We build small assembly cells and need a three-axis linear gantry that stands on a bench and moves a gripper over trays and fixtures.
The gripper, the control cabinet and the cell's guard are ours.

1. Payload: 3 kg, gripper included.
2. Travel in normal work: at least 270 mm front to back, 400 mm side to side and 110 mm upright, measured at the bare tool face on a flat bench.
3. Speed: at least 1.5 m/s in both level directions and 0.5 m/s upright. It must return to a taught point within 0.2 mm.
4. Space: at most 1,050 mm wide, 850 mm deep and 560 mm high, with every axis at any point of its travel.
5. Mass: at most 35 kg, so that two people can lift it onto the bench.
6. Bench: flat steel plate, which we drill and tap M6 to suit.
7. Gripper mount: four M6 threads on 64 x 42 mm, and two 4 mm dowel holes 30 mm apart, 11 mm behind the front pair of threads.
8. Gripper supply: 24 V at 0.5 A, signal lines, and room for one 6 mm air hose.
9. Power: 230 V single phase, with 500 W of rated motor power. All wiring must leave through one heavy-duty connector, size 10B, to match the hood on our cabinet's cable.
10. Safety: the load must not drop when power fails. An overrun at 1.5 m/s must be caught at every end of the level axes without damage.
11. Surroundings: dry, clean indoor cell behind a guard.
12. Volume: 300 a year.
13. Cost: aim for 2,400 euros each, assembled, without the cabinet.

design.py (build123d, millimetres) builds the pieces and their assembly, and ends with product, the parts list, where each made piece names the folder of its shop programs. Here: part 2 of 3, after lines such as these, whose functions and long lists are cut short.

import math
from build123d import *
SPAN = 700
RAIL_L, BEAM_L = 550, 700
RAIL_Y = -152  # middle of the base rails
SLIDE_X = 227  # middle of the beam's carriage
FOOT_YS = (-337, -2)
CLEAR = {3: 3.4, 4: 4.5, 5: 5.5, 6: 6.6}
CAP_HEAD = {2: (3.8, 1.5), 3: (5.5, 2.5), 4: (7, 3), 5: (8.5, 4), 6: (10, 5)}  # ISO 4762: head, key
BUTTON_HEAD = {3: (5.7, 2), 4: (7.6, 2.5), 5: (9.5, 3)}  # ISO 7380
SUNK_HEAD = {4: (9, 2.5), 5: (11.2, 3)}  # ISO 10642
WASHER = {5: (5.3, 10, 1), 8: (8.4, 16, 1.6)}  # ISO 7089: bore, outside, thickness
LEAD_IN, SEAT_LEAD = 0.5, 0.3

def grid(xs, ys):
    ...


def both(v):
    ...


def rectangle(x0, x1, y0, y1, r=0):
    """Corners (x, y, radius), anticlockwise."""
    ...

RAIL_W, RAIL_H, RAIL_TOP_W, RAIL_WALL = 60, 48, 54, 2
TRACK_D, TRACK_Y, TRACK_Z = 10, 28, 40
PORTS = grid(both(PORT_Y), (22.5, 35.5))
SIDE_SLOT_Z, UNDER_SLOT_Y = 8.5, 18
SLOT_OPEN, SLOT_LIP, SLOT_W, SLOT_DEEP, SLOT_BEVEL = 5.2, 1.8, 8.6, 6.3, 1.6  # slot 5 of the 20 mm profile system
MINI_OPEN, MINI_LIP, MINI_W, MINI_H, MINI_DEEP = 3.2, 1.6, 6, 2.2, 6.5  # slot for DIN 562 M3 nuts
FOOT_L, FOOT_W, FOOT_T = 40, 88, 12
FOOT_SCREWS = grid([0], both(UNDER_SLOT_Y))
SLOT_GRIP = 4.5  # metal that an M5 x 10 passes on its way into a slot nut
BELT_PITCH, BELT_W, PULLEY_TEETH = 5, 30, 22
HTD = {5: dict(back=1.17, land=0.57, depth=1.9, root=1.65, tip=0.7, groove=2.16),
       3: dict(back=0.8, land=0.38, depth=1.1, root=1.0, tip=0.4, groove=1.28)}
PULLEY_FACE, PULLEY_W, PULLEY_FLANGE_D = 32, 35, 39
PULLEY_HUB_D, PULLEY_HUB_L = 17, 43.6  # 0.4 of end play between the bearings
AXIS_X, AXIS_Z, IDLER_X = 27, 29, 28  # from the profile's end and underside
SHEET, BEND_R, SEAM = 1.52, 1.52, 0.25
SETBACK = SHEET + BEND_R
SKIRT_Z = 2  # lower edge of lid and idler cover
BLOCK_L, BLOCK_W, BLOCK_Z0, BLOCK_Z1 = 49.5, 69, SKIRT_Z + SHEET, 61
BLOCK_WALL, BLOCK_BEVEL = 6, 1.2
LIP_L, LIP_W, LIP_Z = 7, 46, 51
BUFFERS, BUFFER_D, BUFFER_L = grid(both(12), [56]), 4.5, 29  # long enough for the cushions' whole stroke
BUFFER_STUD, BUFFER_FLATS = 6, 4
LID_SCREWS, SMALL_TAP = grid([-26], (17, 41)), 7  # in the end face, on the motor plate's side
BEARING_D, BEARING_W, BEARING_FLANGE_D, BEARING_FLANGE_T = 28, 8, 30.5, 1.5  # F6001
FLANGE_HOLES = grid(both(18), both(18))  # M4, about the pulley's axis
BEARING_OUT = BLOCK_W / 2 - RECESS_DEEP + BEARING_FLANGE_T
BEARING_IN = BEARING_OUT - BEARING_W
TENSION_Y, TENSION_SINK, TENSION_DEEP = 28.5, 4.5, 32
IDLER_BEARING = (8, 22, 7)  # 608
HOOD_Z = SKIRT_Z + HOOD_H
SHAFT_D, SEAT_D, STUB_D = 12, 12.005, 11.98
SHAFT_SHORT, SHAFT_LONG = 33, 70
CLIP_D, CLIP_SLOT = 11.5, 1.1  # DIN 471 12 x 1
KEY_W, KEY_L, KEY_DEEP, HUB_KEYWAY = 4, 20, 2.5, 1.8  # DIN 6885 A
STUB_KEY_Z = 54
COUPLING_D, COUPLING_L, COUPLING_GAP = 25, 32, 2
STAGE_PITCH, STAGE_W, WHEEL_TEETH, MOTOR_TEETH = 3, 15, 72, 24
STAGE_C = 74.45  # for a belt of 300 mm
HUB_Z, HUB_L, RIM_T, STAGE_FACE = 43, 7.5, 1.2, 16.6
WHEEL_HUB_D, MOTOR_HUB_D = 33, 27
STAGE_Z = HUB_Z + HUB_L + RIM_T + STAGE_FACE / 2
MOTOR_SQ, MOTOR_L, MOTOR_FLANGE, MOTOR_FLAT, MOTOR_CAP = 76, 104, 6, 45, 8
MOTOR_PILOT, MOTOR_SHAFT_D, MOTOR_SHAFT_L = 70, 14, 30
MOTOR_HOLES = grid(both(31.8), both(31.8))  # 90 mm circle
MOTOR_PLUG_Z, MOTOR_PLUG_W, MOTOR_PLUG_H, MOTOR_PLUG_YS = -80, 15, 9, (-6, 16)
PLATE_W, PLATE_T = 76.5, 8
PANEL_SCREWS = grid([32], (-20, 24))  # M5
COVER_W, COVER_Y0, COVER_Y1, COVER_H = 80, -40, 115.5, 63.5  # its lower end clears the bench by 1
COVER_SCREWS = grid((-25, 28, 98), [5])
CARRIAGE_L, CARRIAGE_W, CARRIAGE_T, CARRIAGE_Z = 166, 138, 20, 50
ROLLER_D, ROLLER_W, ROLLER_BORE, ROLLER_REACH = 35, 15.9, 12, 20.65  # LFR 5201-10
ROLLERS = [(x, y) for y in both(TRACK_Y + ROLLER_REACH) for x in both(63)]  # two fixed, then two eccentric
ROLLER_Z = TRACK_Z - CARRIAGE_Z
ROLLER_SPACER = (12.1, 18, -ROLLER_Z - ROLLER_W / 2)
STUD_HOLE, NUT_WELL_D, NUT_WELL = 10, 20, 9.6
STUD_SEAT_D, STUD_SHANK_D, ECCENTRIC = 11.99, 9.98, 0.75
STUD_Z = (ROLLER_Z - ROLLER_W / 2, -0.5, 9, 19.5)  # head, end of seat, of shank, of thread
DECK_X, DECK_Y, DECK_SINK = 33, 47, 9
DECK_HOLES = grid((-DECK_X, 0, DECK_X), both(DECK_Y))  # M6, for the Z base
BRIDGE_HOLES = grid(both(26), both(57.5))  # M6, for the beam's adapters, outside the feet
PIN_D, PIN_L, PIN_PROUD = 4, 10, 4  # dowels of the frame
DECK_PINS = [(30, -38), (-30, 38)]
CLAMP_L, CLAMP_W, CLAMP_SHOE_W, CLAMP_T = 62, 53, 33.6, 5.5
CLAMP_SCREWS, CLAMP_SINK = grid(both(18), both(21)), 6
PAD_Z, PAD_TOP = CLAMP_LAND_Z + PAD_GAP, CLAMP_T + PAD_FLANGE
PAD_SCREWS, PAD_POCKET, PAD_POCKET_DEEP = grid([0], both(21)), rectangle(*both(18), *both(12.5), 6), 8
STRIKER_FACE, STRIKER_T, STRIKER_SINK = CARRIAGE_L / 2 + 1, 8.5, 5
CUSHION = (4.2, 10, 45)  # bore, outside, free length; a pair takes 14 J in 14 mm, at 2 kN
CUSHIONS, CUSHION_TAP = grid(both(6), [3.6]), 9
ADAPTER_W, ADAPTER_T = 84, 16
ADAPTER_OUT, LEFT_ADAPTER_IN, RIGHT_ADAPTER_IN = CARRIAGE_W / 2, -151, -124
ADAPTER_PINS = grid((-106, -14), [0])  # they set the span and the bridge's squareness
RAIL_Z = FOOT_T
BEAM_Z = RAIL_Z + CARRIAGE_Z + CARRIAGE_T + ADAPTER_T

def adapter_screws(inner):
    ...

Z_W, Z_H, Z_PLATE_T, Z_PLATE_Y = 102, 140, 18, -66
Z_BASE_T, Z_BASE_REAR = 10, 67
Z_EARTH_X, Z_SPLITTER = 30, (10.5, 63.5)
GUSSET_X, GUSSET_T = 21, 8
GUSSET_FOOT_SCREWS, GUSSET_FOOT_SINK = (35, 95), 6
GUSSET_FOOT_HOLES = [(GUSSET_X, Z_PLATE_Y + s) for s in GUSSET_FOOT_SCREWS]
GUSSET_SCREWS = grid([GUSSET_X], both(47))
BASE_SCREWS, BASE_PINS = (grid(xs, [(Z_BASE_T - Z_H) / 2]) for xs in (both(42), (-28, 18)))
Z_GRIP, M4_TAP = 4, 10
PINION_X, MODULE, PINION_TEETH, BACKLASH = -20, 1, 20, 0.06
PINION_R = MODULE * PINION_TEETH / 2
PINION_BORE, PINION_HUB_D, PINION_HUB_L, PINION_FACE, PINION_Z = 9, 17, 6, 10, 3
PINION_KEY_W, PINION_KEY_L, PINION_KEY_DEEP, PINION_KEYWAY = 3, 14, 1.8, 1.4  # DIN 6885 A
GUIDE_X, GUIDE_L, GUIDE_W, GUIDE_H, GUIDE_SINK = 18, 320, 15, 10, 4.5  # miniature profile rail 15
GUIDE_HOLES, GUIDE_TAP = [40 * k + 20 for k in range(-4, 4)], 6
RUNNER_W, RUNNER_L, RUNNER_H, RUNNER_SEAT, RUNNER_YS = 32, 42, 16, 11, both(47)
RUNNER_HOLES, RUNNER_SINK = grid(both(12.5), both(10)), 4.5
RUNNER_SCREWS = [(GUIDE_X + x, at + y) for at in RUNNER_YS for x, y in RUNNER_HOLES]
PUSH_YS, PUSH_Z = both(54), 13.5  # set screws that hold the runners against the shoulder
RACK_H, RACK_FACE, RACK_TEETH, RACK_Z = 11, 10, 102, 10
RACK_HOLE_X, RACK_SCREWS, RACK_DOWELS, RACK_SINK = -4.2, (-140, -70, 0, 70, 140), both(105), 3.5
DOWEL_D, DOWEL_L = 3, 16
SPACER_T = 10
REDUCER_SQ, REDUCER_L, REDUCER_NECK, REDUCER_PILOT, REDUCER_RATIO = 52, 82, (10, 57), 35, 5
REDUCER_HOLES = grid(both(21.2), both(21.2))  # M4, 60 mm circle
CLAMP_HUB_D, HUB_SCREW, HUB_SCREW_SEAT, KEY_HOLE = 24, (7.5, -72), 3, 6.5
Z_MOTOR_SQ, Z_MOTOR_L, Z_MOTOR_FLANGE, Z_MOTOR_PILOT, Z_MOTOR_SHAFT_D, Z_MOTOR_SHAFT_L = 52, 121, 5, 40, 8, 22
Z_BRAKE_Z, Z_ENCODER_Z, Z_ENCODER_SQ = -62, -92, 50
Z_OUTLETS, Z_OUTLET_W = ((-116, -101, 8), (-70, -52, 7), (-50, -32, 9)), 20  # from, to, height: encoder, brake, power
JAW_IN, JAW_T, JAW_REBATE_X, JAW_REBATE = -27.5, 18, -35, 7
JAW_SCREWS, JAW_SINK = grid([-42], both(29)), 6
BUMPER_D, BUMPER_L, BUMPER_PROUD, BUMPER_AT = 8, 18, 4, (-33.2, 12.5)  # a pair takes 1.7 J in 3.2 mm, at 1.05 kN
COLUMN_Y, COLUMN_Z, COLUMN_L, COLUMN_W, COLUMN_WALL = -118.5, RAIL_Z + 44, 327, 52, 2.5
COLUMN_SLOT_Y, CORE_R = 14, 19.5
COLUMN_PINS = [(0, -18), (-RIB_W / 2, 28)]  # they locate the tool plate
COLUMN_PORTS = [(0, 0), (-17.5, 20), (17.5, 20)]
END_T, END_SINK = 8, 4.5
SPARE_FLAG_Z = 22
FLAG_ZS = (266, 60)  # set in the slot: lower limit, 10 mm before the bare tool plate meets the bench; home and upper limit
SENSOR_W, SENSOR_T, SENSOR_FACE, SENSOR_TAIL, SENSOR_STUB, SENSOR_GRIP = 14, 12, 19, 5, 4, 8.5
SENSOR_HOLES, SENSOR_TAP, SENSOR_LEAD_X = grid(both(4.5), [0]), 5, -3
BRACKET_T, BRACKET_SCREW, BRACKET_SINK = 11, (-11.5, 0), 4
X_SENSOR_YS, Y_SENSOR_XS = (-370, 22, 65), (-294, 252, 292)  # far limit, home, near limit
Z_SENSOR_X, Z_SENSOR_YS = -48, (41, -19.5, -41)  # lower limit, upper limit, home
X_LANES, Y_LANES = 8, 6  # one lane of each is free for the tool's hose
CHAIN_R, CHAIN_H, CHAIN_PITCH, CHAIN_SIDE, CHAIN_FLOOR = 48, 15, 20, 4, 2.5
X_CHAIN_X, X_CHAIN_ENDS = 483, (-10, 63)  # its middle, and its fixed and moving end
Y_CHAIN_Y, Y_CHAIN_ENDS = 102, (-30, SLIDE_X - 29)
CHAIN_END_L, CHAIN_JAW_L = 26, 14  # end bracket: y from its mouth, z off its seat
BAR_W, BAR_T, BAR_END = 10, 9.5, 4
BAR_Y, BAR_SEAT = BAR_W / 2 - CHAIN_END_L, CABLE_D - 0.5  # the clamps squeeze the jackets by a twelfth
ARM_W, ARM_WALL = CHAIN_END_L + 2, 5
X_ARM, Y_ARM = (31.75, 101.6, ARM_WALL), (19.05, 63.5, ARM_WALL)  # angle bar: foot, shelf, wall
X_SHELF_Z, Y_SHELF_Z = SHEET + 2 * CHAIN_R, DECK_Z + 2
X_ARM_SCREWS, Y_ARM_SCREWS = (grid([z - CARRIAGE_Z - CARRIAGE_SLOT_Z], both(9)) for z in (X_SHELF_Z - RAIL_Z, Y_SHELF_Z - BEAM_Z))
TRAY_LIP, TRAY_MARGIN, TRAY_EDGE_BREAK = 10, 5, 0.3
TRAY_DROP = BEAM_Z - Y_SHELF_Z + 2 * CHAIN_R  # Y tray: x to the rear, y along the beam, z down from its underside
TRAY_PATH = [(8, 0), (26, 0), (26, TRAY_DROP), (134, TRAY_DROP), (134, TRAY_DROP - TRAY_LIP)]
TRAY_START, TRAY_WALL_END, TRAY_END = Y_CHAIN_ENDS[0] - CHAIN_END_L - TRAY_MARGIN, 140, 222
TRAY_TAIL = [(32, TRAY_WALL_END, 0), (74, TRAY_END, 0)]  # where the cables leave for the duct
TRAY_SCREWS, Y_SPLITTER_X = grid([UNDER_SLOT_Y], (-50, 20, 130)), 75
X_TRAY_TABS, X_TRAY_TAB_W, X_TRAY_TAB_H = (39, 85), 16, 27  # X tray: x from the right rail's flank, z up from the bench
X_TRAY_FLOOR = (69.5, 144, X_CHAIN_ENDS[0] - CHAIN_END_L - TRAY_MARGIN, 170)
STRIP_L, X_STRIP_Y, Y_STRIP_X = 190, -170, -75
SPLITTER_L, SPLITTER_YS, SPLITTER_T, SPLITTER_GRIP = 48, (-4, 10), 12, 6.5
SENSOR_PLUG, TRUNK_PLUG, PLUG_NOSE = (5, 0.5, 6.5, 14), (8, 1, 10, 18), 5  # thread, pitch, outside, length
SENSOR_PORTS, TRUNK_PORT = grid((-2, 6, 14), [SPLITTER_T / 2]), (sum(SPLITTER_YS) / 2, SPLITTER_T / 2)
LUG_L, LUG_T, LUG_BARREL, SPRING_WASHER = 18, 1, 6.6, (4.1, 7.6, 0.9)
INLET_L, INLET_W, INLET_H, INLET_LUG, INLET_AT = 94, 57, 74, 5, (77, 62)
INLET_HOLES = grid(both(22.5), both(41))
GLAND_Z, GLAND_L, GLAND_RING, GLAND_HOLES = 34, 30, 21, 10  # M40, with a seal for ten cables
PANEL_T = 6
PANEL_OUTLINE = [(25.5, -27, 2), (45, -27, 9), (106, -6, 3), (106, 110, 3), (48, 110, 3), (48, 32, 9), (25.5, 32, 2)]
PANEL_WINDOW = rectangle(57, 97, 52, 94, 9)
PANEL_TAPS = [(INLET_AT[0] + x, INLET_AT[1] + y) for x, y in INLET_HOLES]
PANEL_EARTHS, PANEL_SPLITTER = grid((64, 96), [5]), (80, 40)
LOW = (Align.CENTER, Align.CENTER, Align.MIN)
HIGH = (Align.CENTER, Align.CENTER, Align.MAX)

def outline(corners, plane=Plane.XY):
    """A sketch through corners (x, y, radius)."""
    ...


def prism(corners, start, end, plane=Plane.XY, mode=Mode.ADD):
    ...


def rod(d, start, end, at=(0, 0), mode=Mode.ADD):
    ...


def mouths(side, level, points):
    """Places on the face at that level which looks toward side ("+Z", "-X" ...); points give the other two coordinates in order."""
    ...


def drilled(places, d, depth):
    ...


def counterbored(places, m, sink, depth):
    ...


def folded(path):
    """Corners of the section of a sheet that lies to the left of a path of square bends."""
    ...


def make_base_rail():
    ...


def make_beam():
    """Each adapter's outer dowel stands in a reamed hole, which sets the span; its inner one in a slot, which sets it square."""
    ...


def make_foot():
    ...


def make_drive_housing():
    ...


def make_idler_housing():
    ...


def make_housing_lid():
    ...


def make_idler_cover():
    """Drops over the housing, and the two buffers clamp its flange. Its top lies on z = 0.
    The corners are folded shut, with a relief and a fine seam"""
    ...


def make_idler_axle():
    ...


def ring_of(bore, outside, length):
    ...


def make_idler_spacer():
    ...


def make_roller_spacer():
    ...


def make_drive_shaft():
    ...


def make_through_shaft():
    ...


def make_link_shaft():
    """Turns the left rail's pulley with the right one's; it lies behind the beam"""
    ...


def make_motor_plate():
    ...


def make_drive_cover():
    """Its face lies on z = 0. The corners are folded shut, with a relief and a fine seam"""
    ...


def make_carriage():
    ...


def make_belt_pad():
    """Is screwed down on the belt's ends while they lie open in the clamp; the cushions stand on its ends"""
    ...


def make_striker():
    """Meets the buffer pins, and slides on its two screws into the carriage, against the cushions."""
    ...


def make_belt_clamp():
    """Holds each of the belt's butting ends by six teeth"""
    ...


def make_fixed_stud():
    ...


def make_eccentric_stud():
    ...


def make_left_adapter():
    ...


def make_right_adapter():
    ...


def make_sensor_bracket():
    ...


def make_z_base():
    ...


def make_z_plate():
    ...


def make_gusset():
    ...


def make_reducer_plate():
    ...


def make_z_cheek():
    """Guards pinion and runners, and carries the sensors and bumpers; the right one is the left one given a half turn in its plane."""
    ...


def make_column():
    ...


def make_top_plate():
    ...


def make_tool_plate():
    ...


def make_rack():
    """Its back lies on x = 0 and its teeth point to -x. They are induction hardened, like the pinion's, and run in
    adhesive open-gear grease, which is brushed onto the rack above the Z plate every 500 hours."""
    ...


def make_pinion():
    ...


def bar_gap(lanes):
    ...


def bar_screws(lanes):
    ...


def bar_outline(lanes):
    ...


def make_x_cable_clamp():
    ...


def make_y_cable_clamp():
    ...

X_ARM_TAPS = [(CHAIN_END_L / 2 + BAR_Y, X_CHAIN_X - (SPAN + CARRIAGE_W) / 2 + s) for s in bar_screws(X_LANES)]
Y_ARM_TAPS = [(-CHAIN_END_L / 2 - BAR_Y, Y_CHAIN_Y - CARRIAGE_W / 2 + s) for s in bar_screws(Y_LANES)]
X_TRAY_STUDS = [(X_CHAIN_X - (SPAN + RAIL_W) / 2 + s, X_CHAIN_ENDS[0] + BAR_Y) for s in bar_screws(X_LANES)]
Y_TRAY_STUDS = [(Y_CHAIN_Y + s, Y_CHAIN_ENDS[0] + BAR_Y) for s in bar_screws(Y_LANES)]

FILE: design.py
X_TRAY_SCREWS = grid(X_TRAY_TABS, [RAIL_Z + SIDE_SLOT_Z])


def cable_arm(angle, screws, taps):
    """An angle bar: its corner lies on the y axis, its foot along x and its shelf along z."""
    foot, shelf, wall = angle
    with BuildPart() as arm:
        prism([(x, z, 0) for x, z in ((0, 0), (foot, 0), (foot, wall), (wall, wall), (wall, shelf), (0, shelf))], *both(ARM_W / 2), Plane.XZ)
        drilled(mouths("-Z", 0, screws), CLEAR[3], wall)
        drilled(mouths("-X", 0, taps), 3, wall)  # M3
    return arm.part


def make_x_cable_arm():
    return cable_arm(X_ARM, X_ARM_SCREWS, X_ARM_TAPS)


def make_y_cable_arm():
    return cable_arm(Y_ARM, Y_ARM_SCREWS, Y_ARM_TAPS)


def make_cable_tray():
    """Carries the Y chain over its whole stroke, and beside it the cables on their way back to the duct."""
    with BuildPart() as tray:
        prism(folded(TRAY_PATH), -TRAY_END, -TRAY_START, Plane.XZ)
        prism([(0, TRAY_WALL_END, 0), *TRAY_TAIL, (0, TRAY_END, 0)], 0, TRAY_DROP + SHEET, mode=Mode.SUBTRACT)
        rim = Shell([face for face in tray.faces() if 2 * face.area / face.outer_wire().length < SHEET])  # the cut faces
        chamfer([edge for edge in rim.edges() if not math.isclose(edge.length, SHEET, abs_tol=0.01)], TRAY_EDGE_BREAK)  # brushed
        drilled(mouths("-Z", 0, TRAY_SCREWS + [(UNDER_SLOT_Y, Y_SPLITTER_X)]), CLEAR[3], SHEET)
        drilled(mouths("-Z", TRAY_DROP, Y_TRAY_STUDS), 3, SHEET)
    return tray.part


def make_x_cable_tray():
    """Lies under the X chain; two tabs hold it to the rail's side slot."""
    x0, x1, y0, y1 = X_TRAY_FLOOR
    with BuildPart() as tray:
        prism(folded([(x0, 0), (x1, 0), (x1, TRAY_LIP)]), -y1, -y0, Plane.XZ)
        prism(rectangle(2 * SETBACK, x0, X_TRAY_TABS[0] - X_TRAY_TAB_W / 2, X_TRAY_TABS[1] + X_TRAY_TAB_W / 2), 0, SHEET)
        for y in X_TRAY_TABS:
            prism(folded([(0, X_TRAY_TAB_H), (0, 0), (x0, 0)]), -y - X_TRAY_TAB_W / 2, -y + X_TRAY_TAB_W / 2, Plane.XZ)
        drilled(mouths("-X", 0, X_TRAY_SCREWS), CLEAR[3], SHEET)
        drilled(mouths("-Z", 0, X_TRAY_STUDS), 3, SHEET)
    return tray.part


def make_socket_panel():
    with BuildPart() as panel:
        prism(PANEL_OUTLINE, 0, PANEL_T)
        prism(PANEL_WINDOW, 0, PANEL_T, mode=Mode.SUBTRACT)
        drilled(mouths("-Z", 0, PANEL_SCREWS), CLEAR[5], PANEL_T)
        for m, points in ((5, PANEL_TAPS), (4, PANEL_EARTHS), (3, [PANEL_SPLITTER])):
            drilled(mouths("-Z", 0, points), m, PANEL_T)  # tapped through
    return panel.part


# ---------------------------------------------------------------- bought parts
def hexagon(flats, start, end, mode=Mode.ADD):
    r = flats / math.sqrt(3)
    prism([(r * math.cos(k * math.pi / 3), r * math.sin(k * math.pi / 3), 0) for k in range(6)], start, end, mode=mode)


def make_cap_screw(m, length):
    head, key = CAP_HEAD[m]
    with BuildPart() as screw:
        rod(head, 0, m)
        chamfer(screw.edges().sort_by(Axis.Z)[-1], m / 10)
        rod(m, -length, 0)
        hexagon(key, 0.45 * m, m, Mode.SUBTRACT)
    return screw.part


def make_button_screw(m, length):
    head, key = BUTTON_HEAD[m]
    with BuildPart() as screw:
        rod(head, 0, 0.55 * m)
        fillet(screw.edges().sort_by(Axis.Z)[-1], 0.48 * m)
        rod(m, -length, 0)
        hexagon(key, 0.2 * m, m, Mode.SUBTRACT)
    return screw.part


def make_sunk_screw(m, length):
    head, key = SUNK_HEAD[m]
    with BuildPart() as screw:
        Cone(m / 2, head / 2, (head - m) / 2, align=HIGH)
        rod(m, -length, 0)
        hexagon(key, -0.45 * m, 0, Mode.SUBTRACT)
    return screw.part


def make_set_screw(m, length):
    with BuildPart() as screw:
        rod(m, -length, 0)
        chamfer(screw.edges().sort_by(Axis.Z)[0], 0.12 * m)
        hexagon(m / 2, -0.4 * m, 0, Mode.SUBTRACT)
    return screw.part


def make_nut(m, flats, height):
    with BuildPart() as nut:
        hexagon(flats, 0, height)
        rod(m, 0, height, mode=Mode.SUBTRACT)
    return nut.part


def make_lock_nut(m, flats, body, height):
    with BuildPart() as nut:
        hexagon(flats, 0, body)
        rod(flats - 1, body, height)
        rod(m, 0, height, mode=Mode.SUBTRACT)
    return nut.part


def make_square_nut():
    with BuildPart() as nut:
        Box(5.5, 5.5, 1.8, align=HIGH)
        rod(3, -2, 0, mode=Mode.SUBTRACT)
    return nut.part


def make_slot_nut(m):
    half = [(2.7, -3.7, 0), (4, -2.4, 0), (4, 0, 0), (2.4, 0, 0), (2.4, 0.8, 0)]
    with BuildPart() as nut:
        prism(half + [(-y, z, r) for y, z, r in half[::-1]], -4, 7.5, Plane.YZ)
        rod(m, -4, 1, mode=Mode.SUBTRACT)
    return nut.part


def make_pin(d, length):
    with BuildPart() as pin:
        rod(d, 0, length)
        chamfer(pin.edges().filter_by(GeomType.CIRCLE), 0.3)
    return pin.part


def make_key(width, length):
    with BuildPart() as key:
        with BuildSketch():
            SlotOverall(length, width)
        extrude(amount=width)
    return key.part


def make_circlip():
    with BuildPart() as ring:
        with BuildSketch():
            with Locations((0, 0.4)):
                Circle(CLIP_D / 2 + 1.4)
            with Locations(*grid(both(3.35), [-6.5])):
                Circle(1.8)
                Circle(0.7, mode=Mode.SUBTRACT)
            Circle(CLIP_D / 2, mode=Mode.SUBTRACT)
            Rectangle(3.3, CLIP_D, align=(Align.CENTER, Align.MAX), mode=Mode.SUBTRACT)
        extrude(amount=1)
    return ring.part


def make_flanged_ring():
    with BuildPart() as ring:
        rod(BEARING_D, 0, BEARING_W)
        rod(BEARING_FLANGE_D, BEARING_W - BEARING_FLANGE_T, BEARING_W)
        rod(17.2, 0, BEARING_W, mode=Mode.SUBTRACT)
    return ring.part


def make_roller():
    with BuildPart() as ring:
        Cylinder(ROLLER_D / 2, ROLLER_W)
        chamfer(ring.edges().filter_by(GeomType.CIRCLE), 0.6)
        Torus(ROLLER_REACH + 0.05, TRACK_D / 2 + 0.05, mode=Mode.SUBTRACT)
        Cylinder(10.05, ROLLER_W, mode=Mode.SUBTRACT)
        drilled(mouths("+Z", ROLLER_W / 2, [(0, 0)]) + mouths("-Z", -ROLLER_W / 2, [(0, 0)]), 27, 0.6)  # shields
    return ring.part


def make_buffer():
    with BuildPart() as buffer:
        rod(BUFFER_D, 0, BUFFER_L)
        fillet(buffer.edges().sort_by(Axis.Z)[-1], 1)
        with Locations(*[(0, y, 3) for y in both(BUFFER_FLATS)]):
            Box(BUFFER_D, BUFFER_FLATS, 4, mode=Mode.SUBTRACT)  # spanner flats
        rod(3, -BUFFER_STUD, 0)
    return buffer.part


def pulley_teeth(pitch, teeth, start, end):
    form = HTD[pitch]
    r, groove = teeth * pitch / (2 * math.pi) - form["land"], form["root"] + 0.03
    with BuildSketch(Plane.XY.offset(start)) as wheel:
        Circle(r)
        with PolarLocations(r, teeth):
            SlotOverall(2 * form["groove"], 2 * groove, mode=Mode.SUBTRACT)
    extrude(wheel.sketch, end - start)


def keyed_bore(start, end):
    rod(SHAFT_D + 0.02, start, end, mode=Mode.SUBTRACT)
    prism(rectangle(0, SHAFT_D / 2 + HUB_KEYWAY, *both(KEY_W / 2)), start, end, mode=Mode.SUBTRACT)


def flanged_pulley():
    pulley_teeth(BELT_PITCH, PULLEY_TEETH, *both(PULLEY_FACE / 2))
    rod(PULLEY_FLANGE_D, PULLEY_FACE / 2, PULLEY_W / 2)
    rod(PULLEY_FLANGE_D, -PULLEY_W / 2, -PULLEY_FACE / 2)


def make_drive_pulley():
    with BuildPart() as pulley:
        flanged_pulley()
        rod(PULLEY_HUB_D, *both(PULLEY_HUB_L / 2))
        keyed_bore(*both(PULLEY_HUB_L / 2))
    return pulley.part


def make_idler_pulley():
    _, seat, width = IDLER_BEARING
    with BuildPart() as pulley:
        flanged_pulley()
        Cylinder(seat / 2 - 1.5, PULLEY_W, mode=Mode.SUBTRACT)
        drilled(mouths("+Z", PULLEY_W / 2, [(0, 0)]) + mouths("-Z", -PULLEY_W / 2, [(0, 0)]), seat - 0.01, width)
    return pulley.part


def make_large_pulley():
    length = HUB_L + RIM_T + STAGE_FACE
    with BuildPart() as pulley:
        pulley_teeth(STAGE_PITCH, WHEEL_TEETH, HUB_L + RIM_T, length)
        rod(WHEEL_HUB_D, 0, HUB_L + RIM_T)
        keyed_bore(0, length)
        drilled(mouths("+X", WHEEL_HUB_D / 2, [(0, HUB_L / 2)]), 5, WHEEL_HUB_D / 2 - SHAFT_D / 2)
    return pulley.part


def make_motor_pulley():
    length = HUB_L + 2 * RIM_T + STAGE_FACE
    with BuildPart() as pulley:
        pulley_teeth(STAGE_PITCH, MOTOR_TEETH, HUB_L + RIM_T, length - RIM_T)
        rod(MOTOR_HUB_D, 0, HUB_L + RIM_T)
        rod(MOTOR_HUB_D, length - RIM_T, length)
        rod(MOTOR_SHAFT_D + 0.02, 0, length, mode=Mode.SUBTRACT)
        drilled(mouths("+X", MOTOR_HUB_D / 2, [(0, HUB_L / 2)]), 5, MOTOR_HUB_D / 2)
    return pulley.part


def make_belt(pitch, width, first, second, distance):
    """Round a pulley of first teeth at the origin and one of second teeth on +x. Its teeth have straight flanks"""
    form = HTD[pitch]
    r1, r2 = (n * pitch / (2 * math.pi) for n in (first, second))
    lean = math.asin((r1 - r2) / distance)
    wrap, run = r1 * (math.pi / 2 + lean), distance * math.cos(lean)
    half = wrap + run + r2 * (math.pi / 2 - lean)

    def point(s, h):  # s along the pitch line from the far side of the first pulley, h outside it
        side = math.copysign(1, s)
        s = abs(s)
        if s < wrap:
            return -(r1 + h) * math.cos(s / r1), side * (r1 + h) * math.sin(s / r1)
        if s < wrap + run:
            return (r1 + h) * math.sin(lean) + (s - wrap) * math.cos(lean), side * ((r1 + h) * math.cos(lean) - (s - wrap) * math.sin(lean))
        return distance + (r2 + h) * math.cos((half - s) / r2), side * (r2 + h) * math.sin((half - s) / r2)

    count = round(half / pitch)
    tooth = [(-form["root"], 0), (-form["tip"], form["depth"]), (form["tip"], form["depth"]), (form["root"], 0)]
    a, b, c, d = (point(s, form["back"]) for s in (wrap, wrap + run, -wrap - run, -wrap))
    with BuildPart() as belt:
        with BuildSketch(Plane.XY.offset(-width / 2)):
            with BuildLine():
                Line(a, b)
                ThreePointArc(b, point(half, form["back"]), c)
                Line(c, d)
                ThreePointArc(d, point(0, form["back"]), a)
            make_face()
            Polygon(*[point(k * half / count + s, -form["land"] - h) for k in range(-count, count) for s, h in tooth][::-1], align=None,
                    mode=Mode.SUBTRACT)
        extrude(amount=width, dir=(0, 0, 1))
    return belt.part


def make_coupling():
    with BuildPart() as coupling:
        Cylinder(COUPLING_D / 2, COUPLING_L)
        chamfer(coupling.edges().filter_by(GeomType.CIRCLE), LEAD_IN)
        Cylinder(STUB_D / 2, COUPLING_L, mode=Mode.SUBTRACT)
        prism(rectangle(0, COUPLING_D, -0.6, 0.6), *both(COUPLING_L), mode=Mode.SUBTRACT)
        screws = grid([9], both(COUPLING_L / 4))
        drilled(mouths("+Y", COUPLING_D / 2, screws), 6, COUPLING_D / 2 - 4)
        with Locations(*mouths("+Y", 4, screws)):  # its two M3 clamp screws
            Cylinder(2.75, 3, align=LOW)
            Cylinder(1.5, 8, align=HIGH)
    return coupling.part


def end_cap_seam(section, z):
    extrude(Plane.XY.offset(z) * section, 0.5, mode=Mode.SUBTRACT)
    extrude(Plane.XY.offset(z) * section.scale(0.985), 0.5)


def screw_heads(places):
    """The sunk M2 screws of a motor's plug or cap."""
    drilled(places, 4.2, 1.6)
    with Locations(*[place * Pos(0, 0, -0.3) for place in places]):
        Cylinder(1.7, 1.3, align=HIGH)
    drilled(places, 1.5, 1.2)


def make_servo_motor():
    half, flat, out, (low, high) = MOTOR_SQ / 2, MOTOR_FLAT / 2, MOTOR_SQ / 2 + MOTOR_PLUG_H, MOTOR_PLUG_YS
    corner = [(half, flat, 2), (flat + 7, flat + 1, 3), (flat + 1, flat + 7, 3), (flat, half, 2)]
    section = outline([(x * c - y * s, x * s + y * c, r) for c, s in ((1, 0), (0, 1), (-1, 0), (0, -1)) for x, y, r in corner])
    with BuildPart() as motor:
        extrude(section, -MOTOR_L)
        end_cap_seam(section, MOTOR_CAP - MOTOR_L)
        prism(rectangle(*both(half), *both(half), 4), -MOTOR_FLANGE, 0)
        rod(MOTOR_PILOT, 0, 3)
        drilled(mouths("+Z", 0, MOTOR_HOLES), CLEAR[5], MOTOR_FLANGE)
        prism([(half, low, 0), (out, low, 1.5), (out, high - 7, 2), (half + 4, high, 1.5), (half, high, 0)],
              *[MOTOR_PLUG_Z + s for s in both(MOTOR_PLUG_W / 2)])  # keyed plug for power and encoder
        screw_heads(mouths("+X", out, [(y, MOTOR_PLUG_Z) for y in (low + 4, high - 11)]))
        screw_heads(mouths("-Z", -MOTOR_L, grid(both(flat), both(flat))))
        rod(MOTOR_SHAFT_D + 0.1, -85, 3, mode=Mode.SUBTRACT)
        rod(37, -70.05, -14.95, mode=Mode.SUBTRACT)
    return motor.part


def make_servo_rotor():
    with BuildPart() as rotor:
        rod(MOTOR_SHAFT_D, -84, MOTOR_SHAFT_L)
        chamfer(rotor.edges().sort_by(Axis.Z)[-1], LEAD_IN)
        prism(rectangle(MOTOR_SHAFT_D / 2 - 1, MOTOR_SHAFT_D, *both(MOTOR_SHAFT_D)), 7, MOTOR_SHAFT_L, mode=Mode.SUBTRACT)
        rod(36, -70, -15)
    return rotor.part


def make_z_motor():
    half = Z_MOTOR_SQ / 2
    with BuildSketch() as section:
        Rectangle(Z_MOTOR_SQ, Z_MOTOR_SQ)
        Circle(29.3, mode=Mode.INTERSECT)
        with Locations(*REDUCER_HOLES):
            Circle(4.5, mode=Mode.SUBTRACT)
    with BuildPart() as motor:
        extrude(section.sketch, Z_ENCODER_Z)
        extrude(section.sketch.scale(Z_ENCODER_SQ / Z_MOTOR_SQ), -Z_MOTOR_L)
        end_cap_seam(section.sketch, Z_BRAKE_Z)
        prism(rectangle(*both(half), *both(half), 4), -Z_MOTOR_FLANGE, 0)
        rod(Z_MOTOR_PILOT - 0.02, 0, 2.5)
        drilled(mouths("+Z", 0, REDUCER_HOLES), CLEAR[4], Z_MOTOR_FLANGE)
        for z0, z1, high in Z_OUTLETS:
            prism(rectangle(*both(Z_OUTLET_W / 2), z0, z1, 2), -half - high, 2 - half, Plane.YZ)
            prism(rectangle(*both(Z_OUTLET_W / 2 - 1), z0 + 8, z1 - 2, 1), -half - high - 1, -half, Plane.YZ)
            screw_heads(mouths("-X", -half - high, grid(both(Z_OUTLET_W / 2 - 3.5), [z0 + 4])))
        rod(Z_MOTOR_SHAFT_D + 0.1, -105, 2.5, mode=Mode.SUBTRACT)
        rod(25, -55.05, -11.95, mode=Mode.SUBTRACT)
    return motor.part


def make_z_rotor():
    with BuildPart() as rotor:
        rod(Z_MOTOR_SHAFT_D, -104, Z_MOTOR_SHAFT_L)
        rod(24, -55, -12)
    return rotor.part


ENCODER_PLUG, POWER_PLUG = (-60, 45, -73), (-64, 5, -7)  # where the motor's leads enter their plugs
ENCODER_PLUG_STEPS = [(6, 13, 11), (18, 18, 15), (16, 14, 11)]  # length, width, height
POWER_PLUG_STEPS = [(4, 12, 10), (12, 15, 13), (8, 12, 11)]


def lead_of(runs, plug, steps, roll):
    with BuildPart() as lead:
        for points, way, d in runs:
            with BuildLine() as path:
                Spline(*points, tangents=(way, (-1, 0, 0)))
            with BuildSketch(Plane(points[0], z_dir=way)):
                Circle(d / 2)
            sweep(path=path.line)
        plane, start = Plane(plug, x_dir=(0, math.sin(math.radians(roll)), math.cos(math.radians(roll))), z_dir=(-1, 0, 0)), -0.5
        for length, width, height in steps:
            prism(rectangle(*both(width / 2), *both(height / 2), 1.5), start, start + length, plane)
            start += length
    return lead.part


def make_encoder_lead():
    return lead_of([([(-30, 10, -108), (-36, 27, -95), ENCODER_PLUG], (0, 1, 0), 4.5)], ENCODER_PLUG, ENCODER_PLUG_STEPS, 40)


def make_power_lead():
    x, y, z = POWER_PLUG
    return lead_of([([(-31, 4 * s, -32), (-39, y / 2 + 3 * s, z - 4), (x, y + 2.2 * s, z)], (0, 0, 1), 3.6) for s in both(1)], POWER_PLUG,
                   POWER_PLUG_STEPS, 0)


def make_reducer():
    half = REDUCER_SQ / 2
    with BuildPart() as case:
        prism(rectangle(*both(half), *both(half), 4), -REDUCER_L, 0)
        with BuildSketch(Plane.XY.offset(-REDUCER_NECK[0])):
            with GridLocations(REDUCER_SQ, REDUCER_SQ, 2, 2):
                RectangleRounded(22, 22, 5)
        extrude(amount=REDUCER_NECK[0] - REDUCER_NECK[1], mode=Mode.SUBTRACT)
        rod(REDUCER_PILOT - 0.02, 0, SPACER_T + 2.5)
        drilled(mouths("+Z", 0, REDUCER_HOLES) + mouths("-Z", -REDUCER_L, REDUCER_HOLES), 4, 9)
        for d, z0, z1 in ((PINION_BORE + 0.08, -10, 13), (31, -30.05, -9.95), (10.1, -58, -30), (CLAMP_HUB_D + 2, -80, -57.95),
                          (Z_MOTOR_PILOT, -REDUCER_L, 3 - REDUCER_L)):
            rod(d, z0, z1, mode=Mode.SUBTRACT)
        drilled(mouths("+Y", half, [HUB_SCREW]), KEY_HOLE, half - 3)  # the clamp hub's key goes in from above
    return case.part


def make_key_hole_cap():
    with BuildPart() as cap:
        rod(KEY_HOLE + 0.04, -4, 0)
        chamfer(cap.edges().sort_by(Axis.Z)[0], SEAT_LEAD)
        rod(KEY_HOLE - 2, -4, -1, mode=Mode.SUBTRACT)
    return cap.part


def make_reducer_output():
    start = SPACER_T + PINION_Z
    with BuildPart() as carrier:
        rod(PINION_BORE - 0.02, -10, start + PINION_HUB_L + PINION_FACE)
        rod(30, -30, -10)
        with BuildSketch(Plane.YZ.offset(PINION_BORE / 2 - PINION_KEY_DEEP)):
            with Locations((0, start + (PINION_HUB_L + PINION_FACE) / 2)):
                SlotOverall(PINION_KEY_L, PINION_KEY_W, rotation=90)
        extrude(amount=PINION_KEY_W, mode=Mode.SUBTRACT)
    return carrier.part


def make_reducer_input():
    with BuildPart() as sun:
        rod(10, -58, -30.1)
        rod(CLAMP_HUB_D, -78, -58)
        rod(Z_MOTOR_SHAFT_D, -78, Z_MOTOR_SHAFT_L - REDUCER_L + 0.5, mode=Mode.SUBTRACT)
        prism(rectangle(0, CLAMP_HUB_D, -0.5, 0.5), -78, Z_MOTOR_SHAFT_L - REDUCER_L + 0.5, mode=Mode.SUBTRACT)  # slit of its clamp hub
        counterbored(mouths("+Y", CLAMP_HUB_D / 2, [HUB_SCREW]), 3, CLAMP_HUB_D / 2 - HUB_SCREW_SEAT, CLAMP_HUB_D / 2)
        drilled(mouths("+Y", 0, [HUB_SCREW]), 3, CLAMP_HUB_D / 2)
    return sun.part


def make_guide_rail():
    half = [(GUIDE_W / 2, 0, 0), (GUIDE_W / 2, 4.5, 0), (6.3, 5.8, 0), (6.3, 6.8, 0), (GUIDE_W / 2, 8, 0), (GUIDE_W / 2, GUIDE_H, 0.5)]
    with BuildPart() as rail:
        prism(half + [(-x, z, r) for x, z, r in half[::-1]], *both(GUIDE_L / 2), Plane.XZ)
        counterbored(mouths("+Z", GUIDE_H, grid([0], GUIDE_HOLES)), 3, GUIDE_SINK, GUIDE_H)
    return rail.part


def make_runner():
    half = [(7.55, GUIDE_H + 0.05, 0), (7.55, 7.98, 0), (6.35, 6.78, 0), (6.35, 5.82, 0), (7.55, 4.52, 0), (7.55, 4, 0), (RUNNER_W / 2, 4, 0),
            (RUNNER_W / 2, RUNNER_H, 0.3)]
    with BuildPart() as block:
        prism(half + [(-x, z, r) for x, z, r in half[::-1]], *both(RUNNER_L / 2), Plane.XZ)
        drilled(mouths("+Z", RUNNER_H, RUNNER_HOLES), 3, 4.5)
    return block.part


def make_sensor():
    with BuildPart() as sensor:
        prism(rectangle(*both(SENSOR_W / 2), -SENSOR_TAIL, SENSOR_FACE, 0.5), 0, SENSOR_T)
        drilled(mouths("+Z", SENSOR_T, SENSOR_HOLES), 2.3, SENSOR_T)
        drilled(mouths("+Z", SENSOR_T, SENSOR_HOLES), 4, SENSOR_T - SENSOR_GRIP)
        with Locations(*mouths("-Y", -SENSOR_TAIL, [(SENSOR_LEAD_X, SENSOR_T / 2)])):
            Cylinder(1.6, SENSOR_STUB, align=LOW)
    return sensor.part


def splitter_ports():
    """Three sensor sockets in its side, and a trunk socket in each end."""
    return (mouths("+Y", SPLITTER_YS[1], SENSOR_PORTS), mouths("+X", SPLITTER_L / 2, [TRUNK_PORT]) + mouths("-X", -SPLITTER_L / 2, [TRUNK_PORT]))


def make_splitter():
    with BuildPart() as box:
        prism(rectangle(*both(SPLITTER_L / 2), *SPLITTER_YS, 1.5), 0, SPLITTER_T)
        counterbored(mouths("+Z", SPLITTER_T, [(0, 0)]), 3, SPLITTER_T - SPLITTER_GRIP, SPLITTER_T)
        for ports, (m, *_) in zip(splitter_ports(), (SENSOR_PLUG, TRUNK_PLUG)):
            drilled(ports, m, PLUG_NOSE + 1)
    return box.part


def make_plug(m, _, outside, length):
    with BuildPart() as plug:
        rod(outside, 0, 0.4 * length)
        chamfer(plug.edges().filter_by(GeomType.CIRCLE), SEAT_LEAD)
        rod(outside - 1.5, 0, length)
        rod(m, -PLUG_NOSE, 0)
    return plug.part


def gland_holes():
    """Round the gland, from the two foremost."""
    turns = [(k - 0.5) * 2 * math.pi / GLAND_HOLES for k in range(GLAND_HOLES)]
    return [(GLAND_RING / 2 * math.cos(a), GLAND_Z + GLAND_RING / 2 * math.sin(a)) for a in turns]

def make_motor_inlet():
    """A closed surface housing with its gland, locking lever and three pin modules; the frame's guide pins let the cabinet's hood
    go on one way only."""
    side, end, gland = INLET_W / 2, INLET_L / 2, Plane.XZ.offset(INLET_L / 2)
    with BuildPart() as inlet:
        prism(rectangle(*both(side), *both(end), 4), 0, INLET_H - 12)
        with BuildSketch(Plane.XY.offset(INLET_LUG)):
            with GridLocations(INLET_W, INLET_L, 2, 2):
                RectangleRounded(23, 23, 5)
        extrude(amount=INLET_H, mode=Mode.SUBTRACT)
        drilled(mouths("-Z", 0, INLET_HOLES), CLEAR[5], INLET_LUG)
        prism(rectangle(-21.5, 21.5, -35, 35, 4), 0, INLET_H)
        prism(rectangle(-18, 18, -32, 32, 2), INLET_H - 16, INLET_H, mode=Mode.SUBTRACT)
        with Locations(*grid([0], (-15, 0, 15))), Locations((0, 0, INLET_H - 16)):
            Box(34, 14.5, 14, align=LOW)
        for point, d in (((-12, 28), 5), ((12, -28), 3)):
            rod(d, INLET_H - 16, INLET_H, point)
        for y in (-36.5, 35):
            prism(rectangle(-side - 4, 5, y, y + 1.5), INLET_H - 11, INLET_H - 2)
        prism(rectangle(-side - 8, -side - 3, -36.5, 36.5, 2), INLET_H - 11, INLET_H - 2)
        with BuildSketch(gland), Locations((0, GLAND_Z)):
            RegularPolygon(23, 6, major_radius=False)
        extrude(amount=GLAND_L - 8)
        with Locations(*mouths("-Y", -end, [(0, GLAND_Z)])):
            Cylinder(19, GLAND_L, align=LOW)
        fillet(inlet.edges().sort_by(Axis.Y)[0], 4)
    return inlet.part


def make_slot_strip():
    """Snaps into a slot, over a sensor's lead."""
    half = [(2.55, 0, 0), (2.55, SLOT_LIP, 0), (3.1, SLOT_LIP, 0), (2.4, 2.8, 0), (2, 2.8, 0), (2, 0.6, 0)]
    with BuildPart() as strip:
        prism(half + [(-y, z, r) for y, z, r in half[::-1]], *both(STRIP_L / 2), Plane.YZ)
    return strip.part


def make_chain_end(lanes):
    inner, outer = bar_gap(lanes) / 2, bar_gap(lanes) / 2 + CHAIN_SIDE
    with BuildPart() as bracket:
        prism(rectangle(*both(outer), -CHAIN_JAW_L, 0), 0, CHAIN_H)
        prism(rectangle(*both(inner), -CHAIN_JAW_L, 0), CHAIN_FLOOR, CHAIN_H - CHAIN_FLOOR, mode=Mode.SUBTRACT)
        prism(rectangle(*both(outer), BAR_Y, 0), 0, CHAIN_FLOOR)
        prism([(x, y + BAR_Y, r) for x, y, r in bar_outline(lanes)], 0, CHAIN_FLOOR)
        drilled(mouths("-Z", 0, grid(bar_screws(lanes), [BAR_Y])), CLEAR[3], CHAIN_FLOOR)
    return bracket.part


def make_earth_lug():
    with BuildPart() as lug:
        rod(8, 0, LUG_T)
        prism(rectangle(-2.5, 2.5, -LUG_L, 0), 0, LUG_T)
        prism(rectangle(*both(LUG_BARREL / 2), 0, LUG_BARREL, 2.5), LUG_L - 10, LUG_L, Plane.XZ)
        rod(4.3, 0, LUG_T, mode=Mode.SUBTRACT)
    return lug.part


def each(frames, *places):
    return [frame * place for frame in frames for place in places]


def spots(points, z, turn=Location()):
    return [Pos(x, y, z) * turn for x, y in points]


if __name__ == "__main__":
    PX, NX, PY, NY, UP, DOWN = (1, 0, 0), (-1, 0, 0), (0, 1, 0), (0, -1, 0), (0, 0, 1), (0, 0, -1)
    OVER, ALONG, ACROSS = Rot(180, 0, 0), Rot(0, 90, 0), Rot(90, 0, 0)
    lengths = (RAIL_L, RAIL_L, BEAM_L)  # right rail, left rail, beam
    modules = [Pos(s * SPAN / 2, RAIL_Y, RAIL_Z) * Rot(0, 0, 90) for s in (1, -1)] + [Pos(0, 0, BEAM_Z)]
    heads = [m * Pos(n / 2, 0, 0) for m, n in zip(modules, lengths)]
    tails = [m * Rot(0, 0, 180) * Pos(n / 2, 0, 0) for m, n in zip(modules, lengths)]
    ends = [end for pair in zip(heads, tails) for end in pair]
    axes = each(heads, Pos(AXIS_X, 0, AXIS_Z) * ACROSS)
    idlers = each(tails, Pos(IDLER_X, 0, AXIS_Z) * ACROSS)
    driven = axes[::2]
    plates = each(driven, Pos(0, 0, BLOCK_W / 2))
    motors = each(plates, Pos(0, STAGE_C, 0))
    carriages = [m * Pos(s, 0, CARRIAGE_Z) for m, s in zip(modules, (-RAIL_Y, -RAIL_Y, SLIDE_X))]
    fixed, eccentric = spots(ROLLERS[:2], 0), spots(ROLLERS[2:], 0, Pos(ECCENTRIC, 0, 0))
    studs = each(carriages, *fixed, *eccentric)
    feet = each(modules[:2], *[Pos(y - RAIL_Y, 0, -FOOT_T) for y in FOOT_YS])
    adapters = [Pos(s * SPAN / 2, 0, BEAM_Z - ADAPTER_T) * Rot(0, 0, 90 - 90 * s) for s in (1, -1)]
    tray, x_tray = Plane((0, 0, BEAM_Z), x_dir=PY, z_dir=DOWN).location, Pos((SPAN + RAIL_W) / 2, 0, 0)
    foot_seats = each(feet, *spots(FOOT_SCREWS, FOOT_T, OVER))
    beam_seats = [frame * place for frame, inner in zip(adapters, (RIGHT_ADAPTER_IN, LEFT_ADAPTER_IN))
                  for place in spots(adapter_screws(inner), ADAPTER_T, OVER)]
    tray_seats = each([x_tray * Plane.YZ.location], *spots(X_TRAY_SCREWS, 0)) + each([tray], *spots(TRAY_SCREWS, 0, Rot(0, 0, 90)))
    strikers = each(carriages, *[Rot(0, 0, a) * Plane.YZ.offset(STRIKER_FACE - STRIKER_T).location for a in (0, 180)])
    cushion_z = (CLAMP_L / 2 + STRIKER_T - STRIKER_FACE - CUSHION[2]) / 2  # they are fitted 0.5 short
    posts = [modules[m] * Pos(s, -RAIL_W / 2, SIDE_SLOT_Z) * ACROSS
             for m, s in [(0, y - RAIL_Y) for y in X_SENSOR_YS] + [(2, x) for x in Y_SENSOR_XS]]
    brackets = [post * Rot(0, 0, 180 * (k == 4)) for k, post in enumerate(posts)]  # the Y home bracket's screw stays clear of the column
    deck = carriages[2] * Pos(0, 0, CARRIAGE_T)
    upright = deck * Pos(0, Z_PLATE_Y, Z_H / 2) * ACROSS
    cheeks = each([upright * Pos(0, 0, Z_PLATE_T)], Location(), Rot(0, 0, 180))
    reducer = upright * Pos(PINION_X, 0, -SPACER_T)
    z_motor = reducer * Pos(0, 0, -REDUCER_L)
    column = Pos(SLIDE_X, COLUMN_Y, COLUMN_Z)
    drop = COLUMN_Z + COLUMN_L / 2 - upright.position.Z
    rack = upright * Pos(0, drop, RACK_Z)
    guide = upright * Pos(GUIDE_X, 0, RUNNER_SEAT + RUNNER_H) * Rot(0, 180, 0)
    mesh = Rot(0, 0, math.degrees((drop + math.pi * MODULE / 2) % (math.pi * MODULE) / PINION_R))
    pinion = upright * Pos(PINION_X, 0, PINION_Z) * mesh
    caps = [column * Pos(0, 0, COLUMN_L), column * Rot(0, 180, 0)]
    flags = [column * Pos(-COLUMN_W / 2, COLUMN_SLOT_Y, z) * Rot(0, -90, 0) for z in (SPARE_FLAG_Z, *FLAG_ZS)]
    sensors = each(posts, Pos(0, 0, BRACKET_T)) + each(cheeks[:1], *spots(grid([Z_SENSOR_X], Z_SENSOR_YS), JAW_T, Rot(0, 0, -90)))
    x_arm = Plane(((SPAN + CARRIAGE_W) / 2, X_CHAIN_ENDS[1] - CHAIN_END_L / 2, X_SHELF_Z), x_dir=DOWN, z_dir=PX).location
    y_arm = Plane((Y_CHAIN_ENDS[1] - CHAIN_END_L / 2, CARRIAGE_W / 2, Y_SHELF_Z), x_dir=DOWN, z_dir=PY).location
    x_ends = [Pos(X_CHAIN_X, y, X_SHELF_Z - low) for y, low in zip(X_CHAIN_ENDS, (2 * CHAIN_R, 0))]
    y_ends = [Pos(x, Y_CHAIN_Y, Y_SHELF_Z - low) * Rot(0, 0, -90) for x, low in zip(Y_CHAIN_ENDS, (2 * CHAIN_R, 0))]
    stud_seats, bar_seats = ([ends[k] * Pos(x, BAR_Y, 0) for ends, lanes in ((x_ends, X_LANES), (y_ends, Y_LANES)) for x in bar_screws(lanes)]
                             for k in range(2))
    strips = [modules[0] * Pos(X_STRIP_Y - RAIL_Y, -UNDER_SLOT_Y, 0), modules[2] * Pos(Y_STRIP_X, -UNDER_SLOT_Y, 0)]
    panel = plates[0] * Pos(0, 0, -PANEL_T)
    inlet = panel * Pos(*INLET_AT) * Rot(0, 180, 0)
    splitters = [plates[0] * Pos(*PANEL_SPLITTER) * Rot(0, 0, 90), tray * Pos(UNDER_SLOT_Y, Y_SPLITTER_X, SHEET) * Rot(0, 0, 90),
                 deck * Pos(*Z_SPLITTER, Z_BASE_T) * Rot(0, 0, 180)]
    sensor_plugs, trunk_plugs = each(splitters, *splitter_ports()[0]), each(splitters, *splitter_ports()[1])[1:5]
    small_seats = each(brackets, Pos(*BRACKET_SCREW)) + tray_seats + [splitters[1] * Pos(0, 0, -SHEET)]
    arm_seats = each([x_arm], *spots(X_ARM_SCREWS, 0)) + each([y_arm], *spots(Y_ARM_SCREWS, 0))
    earths = each(plates[:1], *spots(PANEL_EARTHS, 0))  # panel, Y drive housing, Z base
    earths += [heads[2] * Pos(AXIS_X + x, BLOCK_W / 2, AXIS_Z + z) * Rot(-90, 0, math.copysign(90, x)) for x, z in FLANGE_HOLES[::3]]
    earths += [deck * Pos(Z_EARTH_X, Z_BASE_REAR, Z_BASE_T / 2) * Rot(-90, 0, -90)]
    hub_screw = Pos(0, 0, HUB_Z + HUB_L / 2) * ALONG
    pair = lambda z: (Pos(0, 0, z), OVER * Pos(0, 0, z))
    many = lambda piece, places: [place * piece for place in places]
    long_belt = lambda n: make_belt(BELT_PITCH, BELT_W, PULLEY_TEETH, PULLEY_TEETH, n + AXIS_X + IDLER_X)
    tracks = lambda n: [Pos(-n / 2, y, TRACK_Z) * ALONG for y in both(TRACK_Y)]
    idler_seats = each(idlers, *pair(PULLEY_W / 2 - IDLER_BEARING[2]))

    assembly = Compound(children=[
        *many(make_base_rail(), modules[:2]),  # Base rail
        modules[2] * make_beam(),  # Beam-1
        *many(make_pin(TRACK_D, RAIL_L), each(modules[:2], *tracks(RAIL_L))),  # Rail track
        *many(make_pin(TRACK_D, BEAM_L), each(modules[2:], *tracks(BEAM_L))),  # Beam track
        *many(make_foot(), feet),  # Foot
        adapters[0] * make_right_adapter(),  # Right adapter-1
        adapters[1] * make_left_adapter(),  # Left adapter-1
        *many(make_slot_nut(5), each(foot_seats + beam_seats, Pos(0, 0, -SLOT_LIP))),  # Slot nut
        *many(make_sunk_screw(5, 10), each(foot_seats, Pos(0, 0, SLOT_GRIP))),  # Foot screw
        *many(make_cap_screw(5, 10), each(beam_seats, Pos(0, 0, SLOT_GRIP))),  # Slot screw
        *many(make_pin(PIN_D, PIN_L), each(adapters, *spots(ADAPTER_PINS, ADAPTER_T - SLOT_GRIP))),  # Beam dowel
        *many(make_drive_housing(), heads),  # Drive housing
        *many(make_idler_housing(), tails),  # Idler housing
        *many(make_sunk_screw(5, 16), each(ends, *mouths("+X", BLOCK_WALL, PORTS))),  # Housing screw
        *many(make_buffer(), each(ends, *mouths("-X", -LIP_L, BUFFERS))),  # Buffer
        *many(make_housing_lid(), each(heads, Pos(0, 0, SKIRT_Z))),  # Housing lid
        *many(make_idler_cover(), each(tails, Pos(0, 0, HOOD_Z) * OVER)),  # Idler cover
        *many(make_button_screw(3, 6), each(heads, *mouths("+X", BLOCK_L + SHEET, LID_SCREWS))),  # Lid screw
        *many(make_drive_pulley(), axes),  # Drive pulley
        axes[0] * make_through_shaft(),  # Through shaft-1
        *many(make_drive_shaft(), axes[1:]),  # Drive shaft
        *many(make_key(KEY_W, KEY_L), each(axes + each(driven, Pos(0, 0, STUB_KEY_Z)), Pos(SHAFT_D / 2 - KEY_DEEP, 0, 0) * ALONG)),  # Key
        *many(make_flanged_ring(), each(axes, *pair(BEARING_IN))),  # Drive bearing outer
        *many(ring_of(SHAFT_D, 17.1, BEARING_W), each(axes, *pair(BEARING_IN))),  # Drive bearing inner
        *many(make_circlip(), each(axes, *pair(BEARING_OUT + 0.05))),  # Circlip
        *many(make_idler_pulley(), idlers),  # Idler pulley
        *many(make_idler_axle(), idlers),  # Idler axle
        *many(ring_of(12.6, *IDLER_BEARING[1:]), idler_seats),  # Idler bearing outer
        *many(ring_of(IDLER_BEARING[0], 12.5, IDLER_BEARING[2]), idler_seats),  # Idler bearing inner
        *many(make_idler_spacer(), each(idlers, *pair(PULLEY_W / 2))),  # Idler spacer
        *many(make_cap_screw(4, 25), each(tails, *mouths("+X", BLOCK_L - TENSION_SINK, grid(both(TENSION_Y), [AXIS_Z])))),  # Tension screw
        *many(long_belt(RAIL_L), each(axes[:2], Rot(0, 0, 180))),  # X belt
        axes[2] * Rot(0, 0, 180) * long_belt(BEAM_L),  # Y belt-1
        axes[1] * Pos(0, 0, SPAN / 2) * make_link_shaft(),  # Link shaft-1
        *many(make_coupling(), each([axes[0] * OVER, axes[1]], Pos(0, 0, SHAFT_LONG + COUPLING_GAP / 2))),  # Coupling
        *many(make_motor_plate(), plates),  # Motor plate
        *many(make_sunk_screw(4, 16), each(plates, *spots(FLANGE_HOLES, PLATE_T))),  # Plate screw
        *many(make_servo_motor(), motors),  # Servo motor
        *many(make_servo_rotor(), motors),  # Servo rotor
        *many(make_cap_screw(5, 22), each(motors, *spots(MOTOR_HOLES, -MOTOR_FLANGE, OVER))),  # Motor screw
        *many(ring_of(*WASHER[5]), each(motors, *spots(MOTOR_HOLES, PLATE_T))),  # Washer
        *many(make_lock_nut(5, 8, 4.7, 6.2), each(motors, *spots(MOTOR_HOLES, PLATE_T + WASHER[5][2]))),  # Motor nut
        *many(make_large_pulley(), each(driven, Pos(0, 0, HUB_Z))),  # Large pulley
        *many(make_motor_pulley(), each(driven, Pos(0, STAGE_C, HUB_Z))),  # Motor pulley
        *many(make_set_screw(5, 6), each(driven, Pos(SHAFT_D / 2 - KEY_DEEP + KEY_W + 6, 0, 0) * hub_screw, Pos(MOTOR_SHAFT_D / 2 - 1 + 6, STAGE_C, 0) * hub_screw)),  # Pulley set screw
        *many(make_belt(STAGE_PITCH, STAGE_W, WHEEL_TEETH, MOTOR_TEETH, STAGE_C), each(driven, Pos(0, 0, STAGE_Z) * Rot(0, 0, 90))),  # Reduction belt
        *many(make_drive_cover(), each(plates, Pos((COVER_W - PLATE_W) / 2 - SHEET, 0, COVER_H) * Rot(0, 180, 0))),  # Drive cover
        *many(make_button_screw(3, 6), each(plates, *mouths("-X", -PLATE_W / 2 - SHEET, COVER_SCREWS))),  # Cover screw
        *many(make_carriage(), carriages),  # Carriage
        *many(make_fixed_stud(), each(carriages, *fixed)),  # Fixed stud
        *many(make_eccentric_stud(), each(carriages, *eccentric)),  # Eccentric stud
        *many(make_roller(), each(studs, Pos(0, 0, ROLLER_Z))),  # Roller
        *many(ring_of(ROLLER_BORE, 20, ROLLER_W), each(studs, Pos(0, 0, STUD_Z[0]))),  # Roller inner ring
        *many(make_roller_spacer(), each(studs, Pos(0, 0, -ROLLER_SPACER[2]))),  # Roller spacer
        *many(ring_of(*WASHER[8]), each(carriages, *spots(ROLLERS, CARRIAGE_T - NUT_WELL))),  # Stud washer
        *many(make_nut(8, 13, 6.8), each(carriages, *spots(ROLLERS, CARRIAGE_T - NUT_WELL + WASHER[8][2]))),  # Stud nut
        *many(make_belt_pad(), carriages),  # Belt pad
        *many(make_sunk_screw(4, 10), each(carriages, *spots(PAD_SCREWS, PAD_TOP))),  # Pad screw
        *many(make_striker(), strikers),  # Striker
        *many(ring_of(*CUSHION), each(strikers, *spots(CUSHIONS, cushion_z))),  # Cushion
        *many(make_cap_screw(4, 55), each(strikers, *spots(CUSHIONS, STRIKER_T - STRIKER_SINK))),  # Striker screw
        *many(make_belt_clamp(), carriages),  # Belt clamp
        *many(make_cap_screw(4, 14), each(carriages, *spots(CLAMP_SCREWS, CARRIAGE_T - CLAMP_SINK))),  # Clamp screw
        *many(make_cap_screw(6, 20), each(carriages[:2], *spots(BRIDGE_HOLES, DECK_SINK, OVER)) + each(carriages[2:], *spots(DECK_HOLES, DECK_SINK, OVER))),  # Deck screw
        *many(make_pin(PIN_D, PIN_L), each(carriages, *spots(DECK_PINS, CARRIAGE_T + PIN_PROUD - PIN_L))),  # Deck dowel
        deck * make_z_base(),  # Z base-1
        upright * make_z_plate(),  # Z plate-1
        *many(make_pin(PIN_D, PIN_L), each([upright], *spots(BASE_PINS, PIN_PROUD - PIN_L))),  # Base dowel
        deck * Pos(GUSSET_X, Z_PLATE_Y, Z_BASE_T) * Plane.YZ.location * make_gusset(),  # Gusset-1
        *many(make_cap_screw(4, 12), each([upright], *spots(GUSSET_SCREWS + BASE_SCREWS, Z_GRIP)) + each([deck], *spots(GUSSET_FOOT_HOLES, GUSSET_FOOT_SINK, OVER))),  # Bracket screw
        reducer * make_reducer_plate(),  # Reducer plate-1
        reducer * make_reducer(),  # Reducer-1
        reducer * mesh * make_reducer_output(),  # Reducer output-1
        reducer * make_reducer_input(),  # Reducer input-1
        reducer * mouths("+Y", HUB_SCREW_SEAT, [HUB_SCREW])[0] * make_cap_screw(3, 10),  # Hub screw-1
        reducer * mouths("+Y", REDUCER_SQ / 2, [HUB_SCREW])[0] * make_key_hole_cap(),  # Key hole cap-1
        *many(make_cap_screw(4, 20), each([reducer], *spots(REDUCER_HOLES, SPACER_T + Z_GRIP))),  # Reducer screw
        z_motor * make_z_motor(),  # Z motor-1
        z_motor * make_z_rotor(),  # Z rotor-1
        z_motor * make_encoder_lead(),  # Encoder lead-1
        z_motor * make_power_lead(),  # Power lead-1
        *many(make_cap_screw(4, 12), each([z_motor], *spots(REDUCER_HOLES, -Z_MOTOR_FLANGE, OVER))),  # Z motor screw
        pinion * make_pinion(),  # Pinion-1
        pinion * Pos(PINION_BORE / 2 - PINION_KEY_DEEP, 0, (PINION_HUB_L + PINION_FACE) / 2) * ALONG * make_key(PINION_KEY_W, PINION_KEY_L),  # Pinion key-1
        pinion * Pos(0.01 - PINION_BORE / 2 - 4, 0, PINION_HUB_L / 2) * Rot(0, -90, 0) * make_set_screw(3, 4),  # Pinion set screw-1
        *many(make_z_cheek(), cheeks),  # Z cheek
        *many(make_cap_screw(4, 20), each(cheeks, *spots(JAW_SCREWS, JAW_T - JAW_SINK))),  # Cheek screw
        *many(make_pin(BUMPER_D, BUMPER_L), each(cheeks, *[Pos(BUMPER_AT[0], s * (Z_H / 2 + BUMPER_PROUD), BUMPER_AT[1]) * Rot(s * 90, 0, 0) for s in (1, -1)])),  # Bumper
        column * make_column(),  # Column-1
        caps[0] * make_top_plate(),  # Top plate-1
        caps[1] * make_tool_plate(),  # Tool plate-1
        *many(make_pin(PIN_D, PIN_L), each([column], *spots(COLUMN_PINS, -PIN_PROUD))),  # Column dowel
        *many(make_cap_screw(4, 12), each(caps, *spots(COLUMN_PORTS, END_T - END_SINK))),  # End plate screw
        rack * make_rack(),  # Rack-1
        *many(make_cap_screw(3, 12), each([rack], *spots(grid([RACK_HOLE_X], RACK_SCREWS), RACK_SINK, OVER))),  # Rack screw
        *many(make_pin(DOWEL_D, DOWEL_L), each([rack], *spots(grid([RACK_HOLE_X], RACK_DOWELS), 1))),  # Rack dowel
        guide * Pos(0, drop, 0) * make_guide_rail(),  # Guide rail-1
        *many(make_runner(), each([guide], *spots(grid([0], RUNNER_YS), 0))),  # Runner
        *many(make_cap_screw(3, 10), each([guide * Pos(0, drop, 0)], *spots(grid([0], GUIDE_HOLES), GUIDE_H - GUIDE_SINK))),  # Guide screw
        *many(make_cap_screw(3, 10), each([upright], *spots(RUNNER_SCREWS, RUNNER_SINK, OVER))),  # Runner screw
        *many(make_set_screw(4, 16), each([upright], *mouths("+X", GUIDE_X + RUNNER_W / 2 + 16, grid(PUSH_YS, [PUSH_Z])))),  # Push screw
        flags[0] * make_button_screw(3, 6),  # Spare flag screw-1
        *many(make_button_screw(3, 6), flags[1:]),  # Flag screw
        *many(make_square_nut(), each(arm_seats + flags, Pos(0, 0, -MINI_LIP))),  # Square nut
        *many(make_sensor_bracket(), brackets),  # Sensor bracket
        *many(make_slot_nut(3), each(small_seats, Pos(0, 0, -SLOT_LIP))),  # Small slot nut
        *many(make_cap_screw(3, 12), each(brackets, Pos(*BRACKET_SCREW, BRACKET_T - BRACKET_SINK))),  # Sensor bracket screw
        *many(make_sensor(), sensors),  # Sensor
        *many(make_cap_screw(2, 12), each(sensors, *spots(SENSOR_HOLES, SENSOR_GRIP))),  # Sensor screw
        *many(make_splitter(), splitters),  # Sensor splitter
        *many(make_cap_screw(3, 12), each(splitters, Pos(0, 0, SPLITTER_GRIP))),  # Splitter screw
        *many(make_plug(*SENSOR_PLUG), sensor_plugs),  # Sensor plug
        *many(make_plug(*TRUNK_PLUG), trunk_plugs),  # Trunk plug
        x_tray * make_x_cable_tray(),  # X cable tray-1
        tray * make_cable_tray(),  # Cable tray-1
        *many(make_button_screw(3, 6), each(tray_seats, Pos(0, 0, SHEET))),  # Tray screw
        *many(make_pin(3, 18), each(stud_seats, Pos(0, 0, -SHEET))),  # Tray stud
        *many(make_lock_nut(3, 5.5, 2.4, 4), each(stud_seats, Pos(0, 0, CHAIN_FLOOR + BAR_T))),  # Tray nut
        x_arm * make_x_cable_arm(),  # X cable arm-1
        y_arm * make_y_cable_arm(),  # Y cable arm-1
        *many(make_button_screw(3, 10), each(arm_seats, Pos(0, 0, ARM_WALL))),  # Arm screw
        *many(make_chain_end(X_LANES), x_ends),  # X energy chain
        *many(make_chain_end(Y_LANES), y_ends),  # Y energy chain
        *many(make_x_cable_clamp(), each(x_ends, Pos(0, BAR_Y, CHAIN_FLOOR))),  # X cable clamp
        *many(make_y_cable_clamp(), each(y_ends, Pos(0, BAR_Y, CHAIN_FLOOR))),  # Y cable clamp
        *many(make_button_screw(3, 16), each(bar_seats, Pos(0, 0, CHAIN_FLOOR + BAR_T))),  # Cable clamp screw
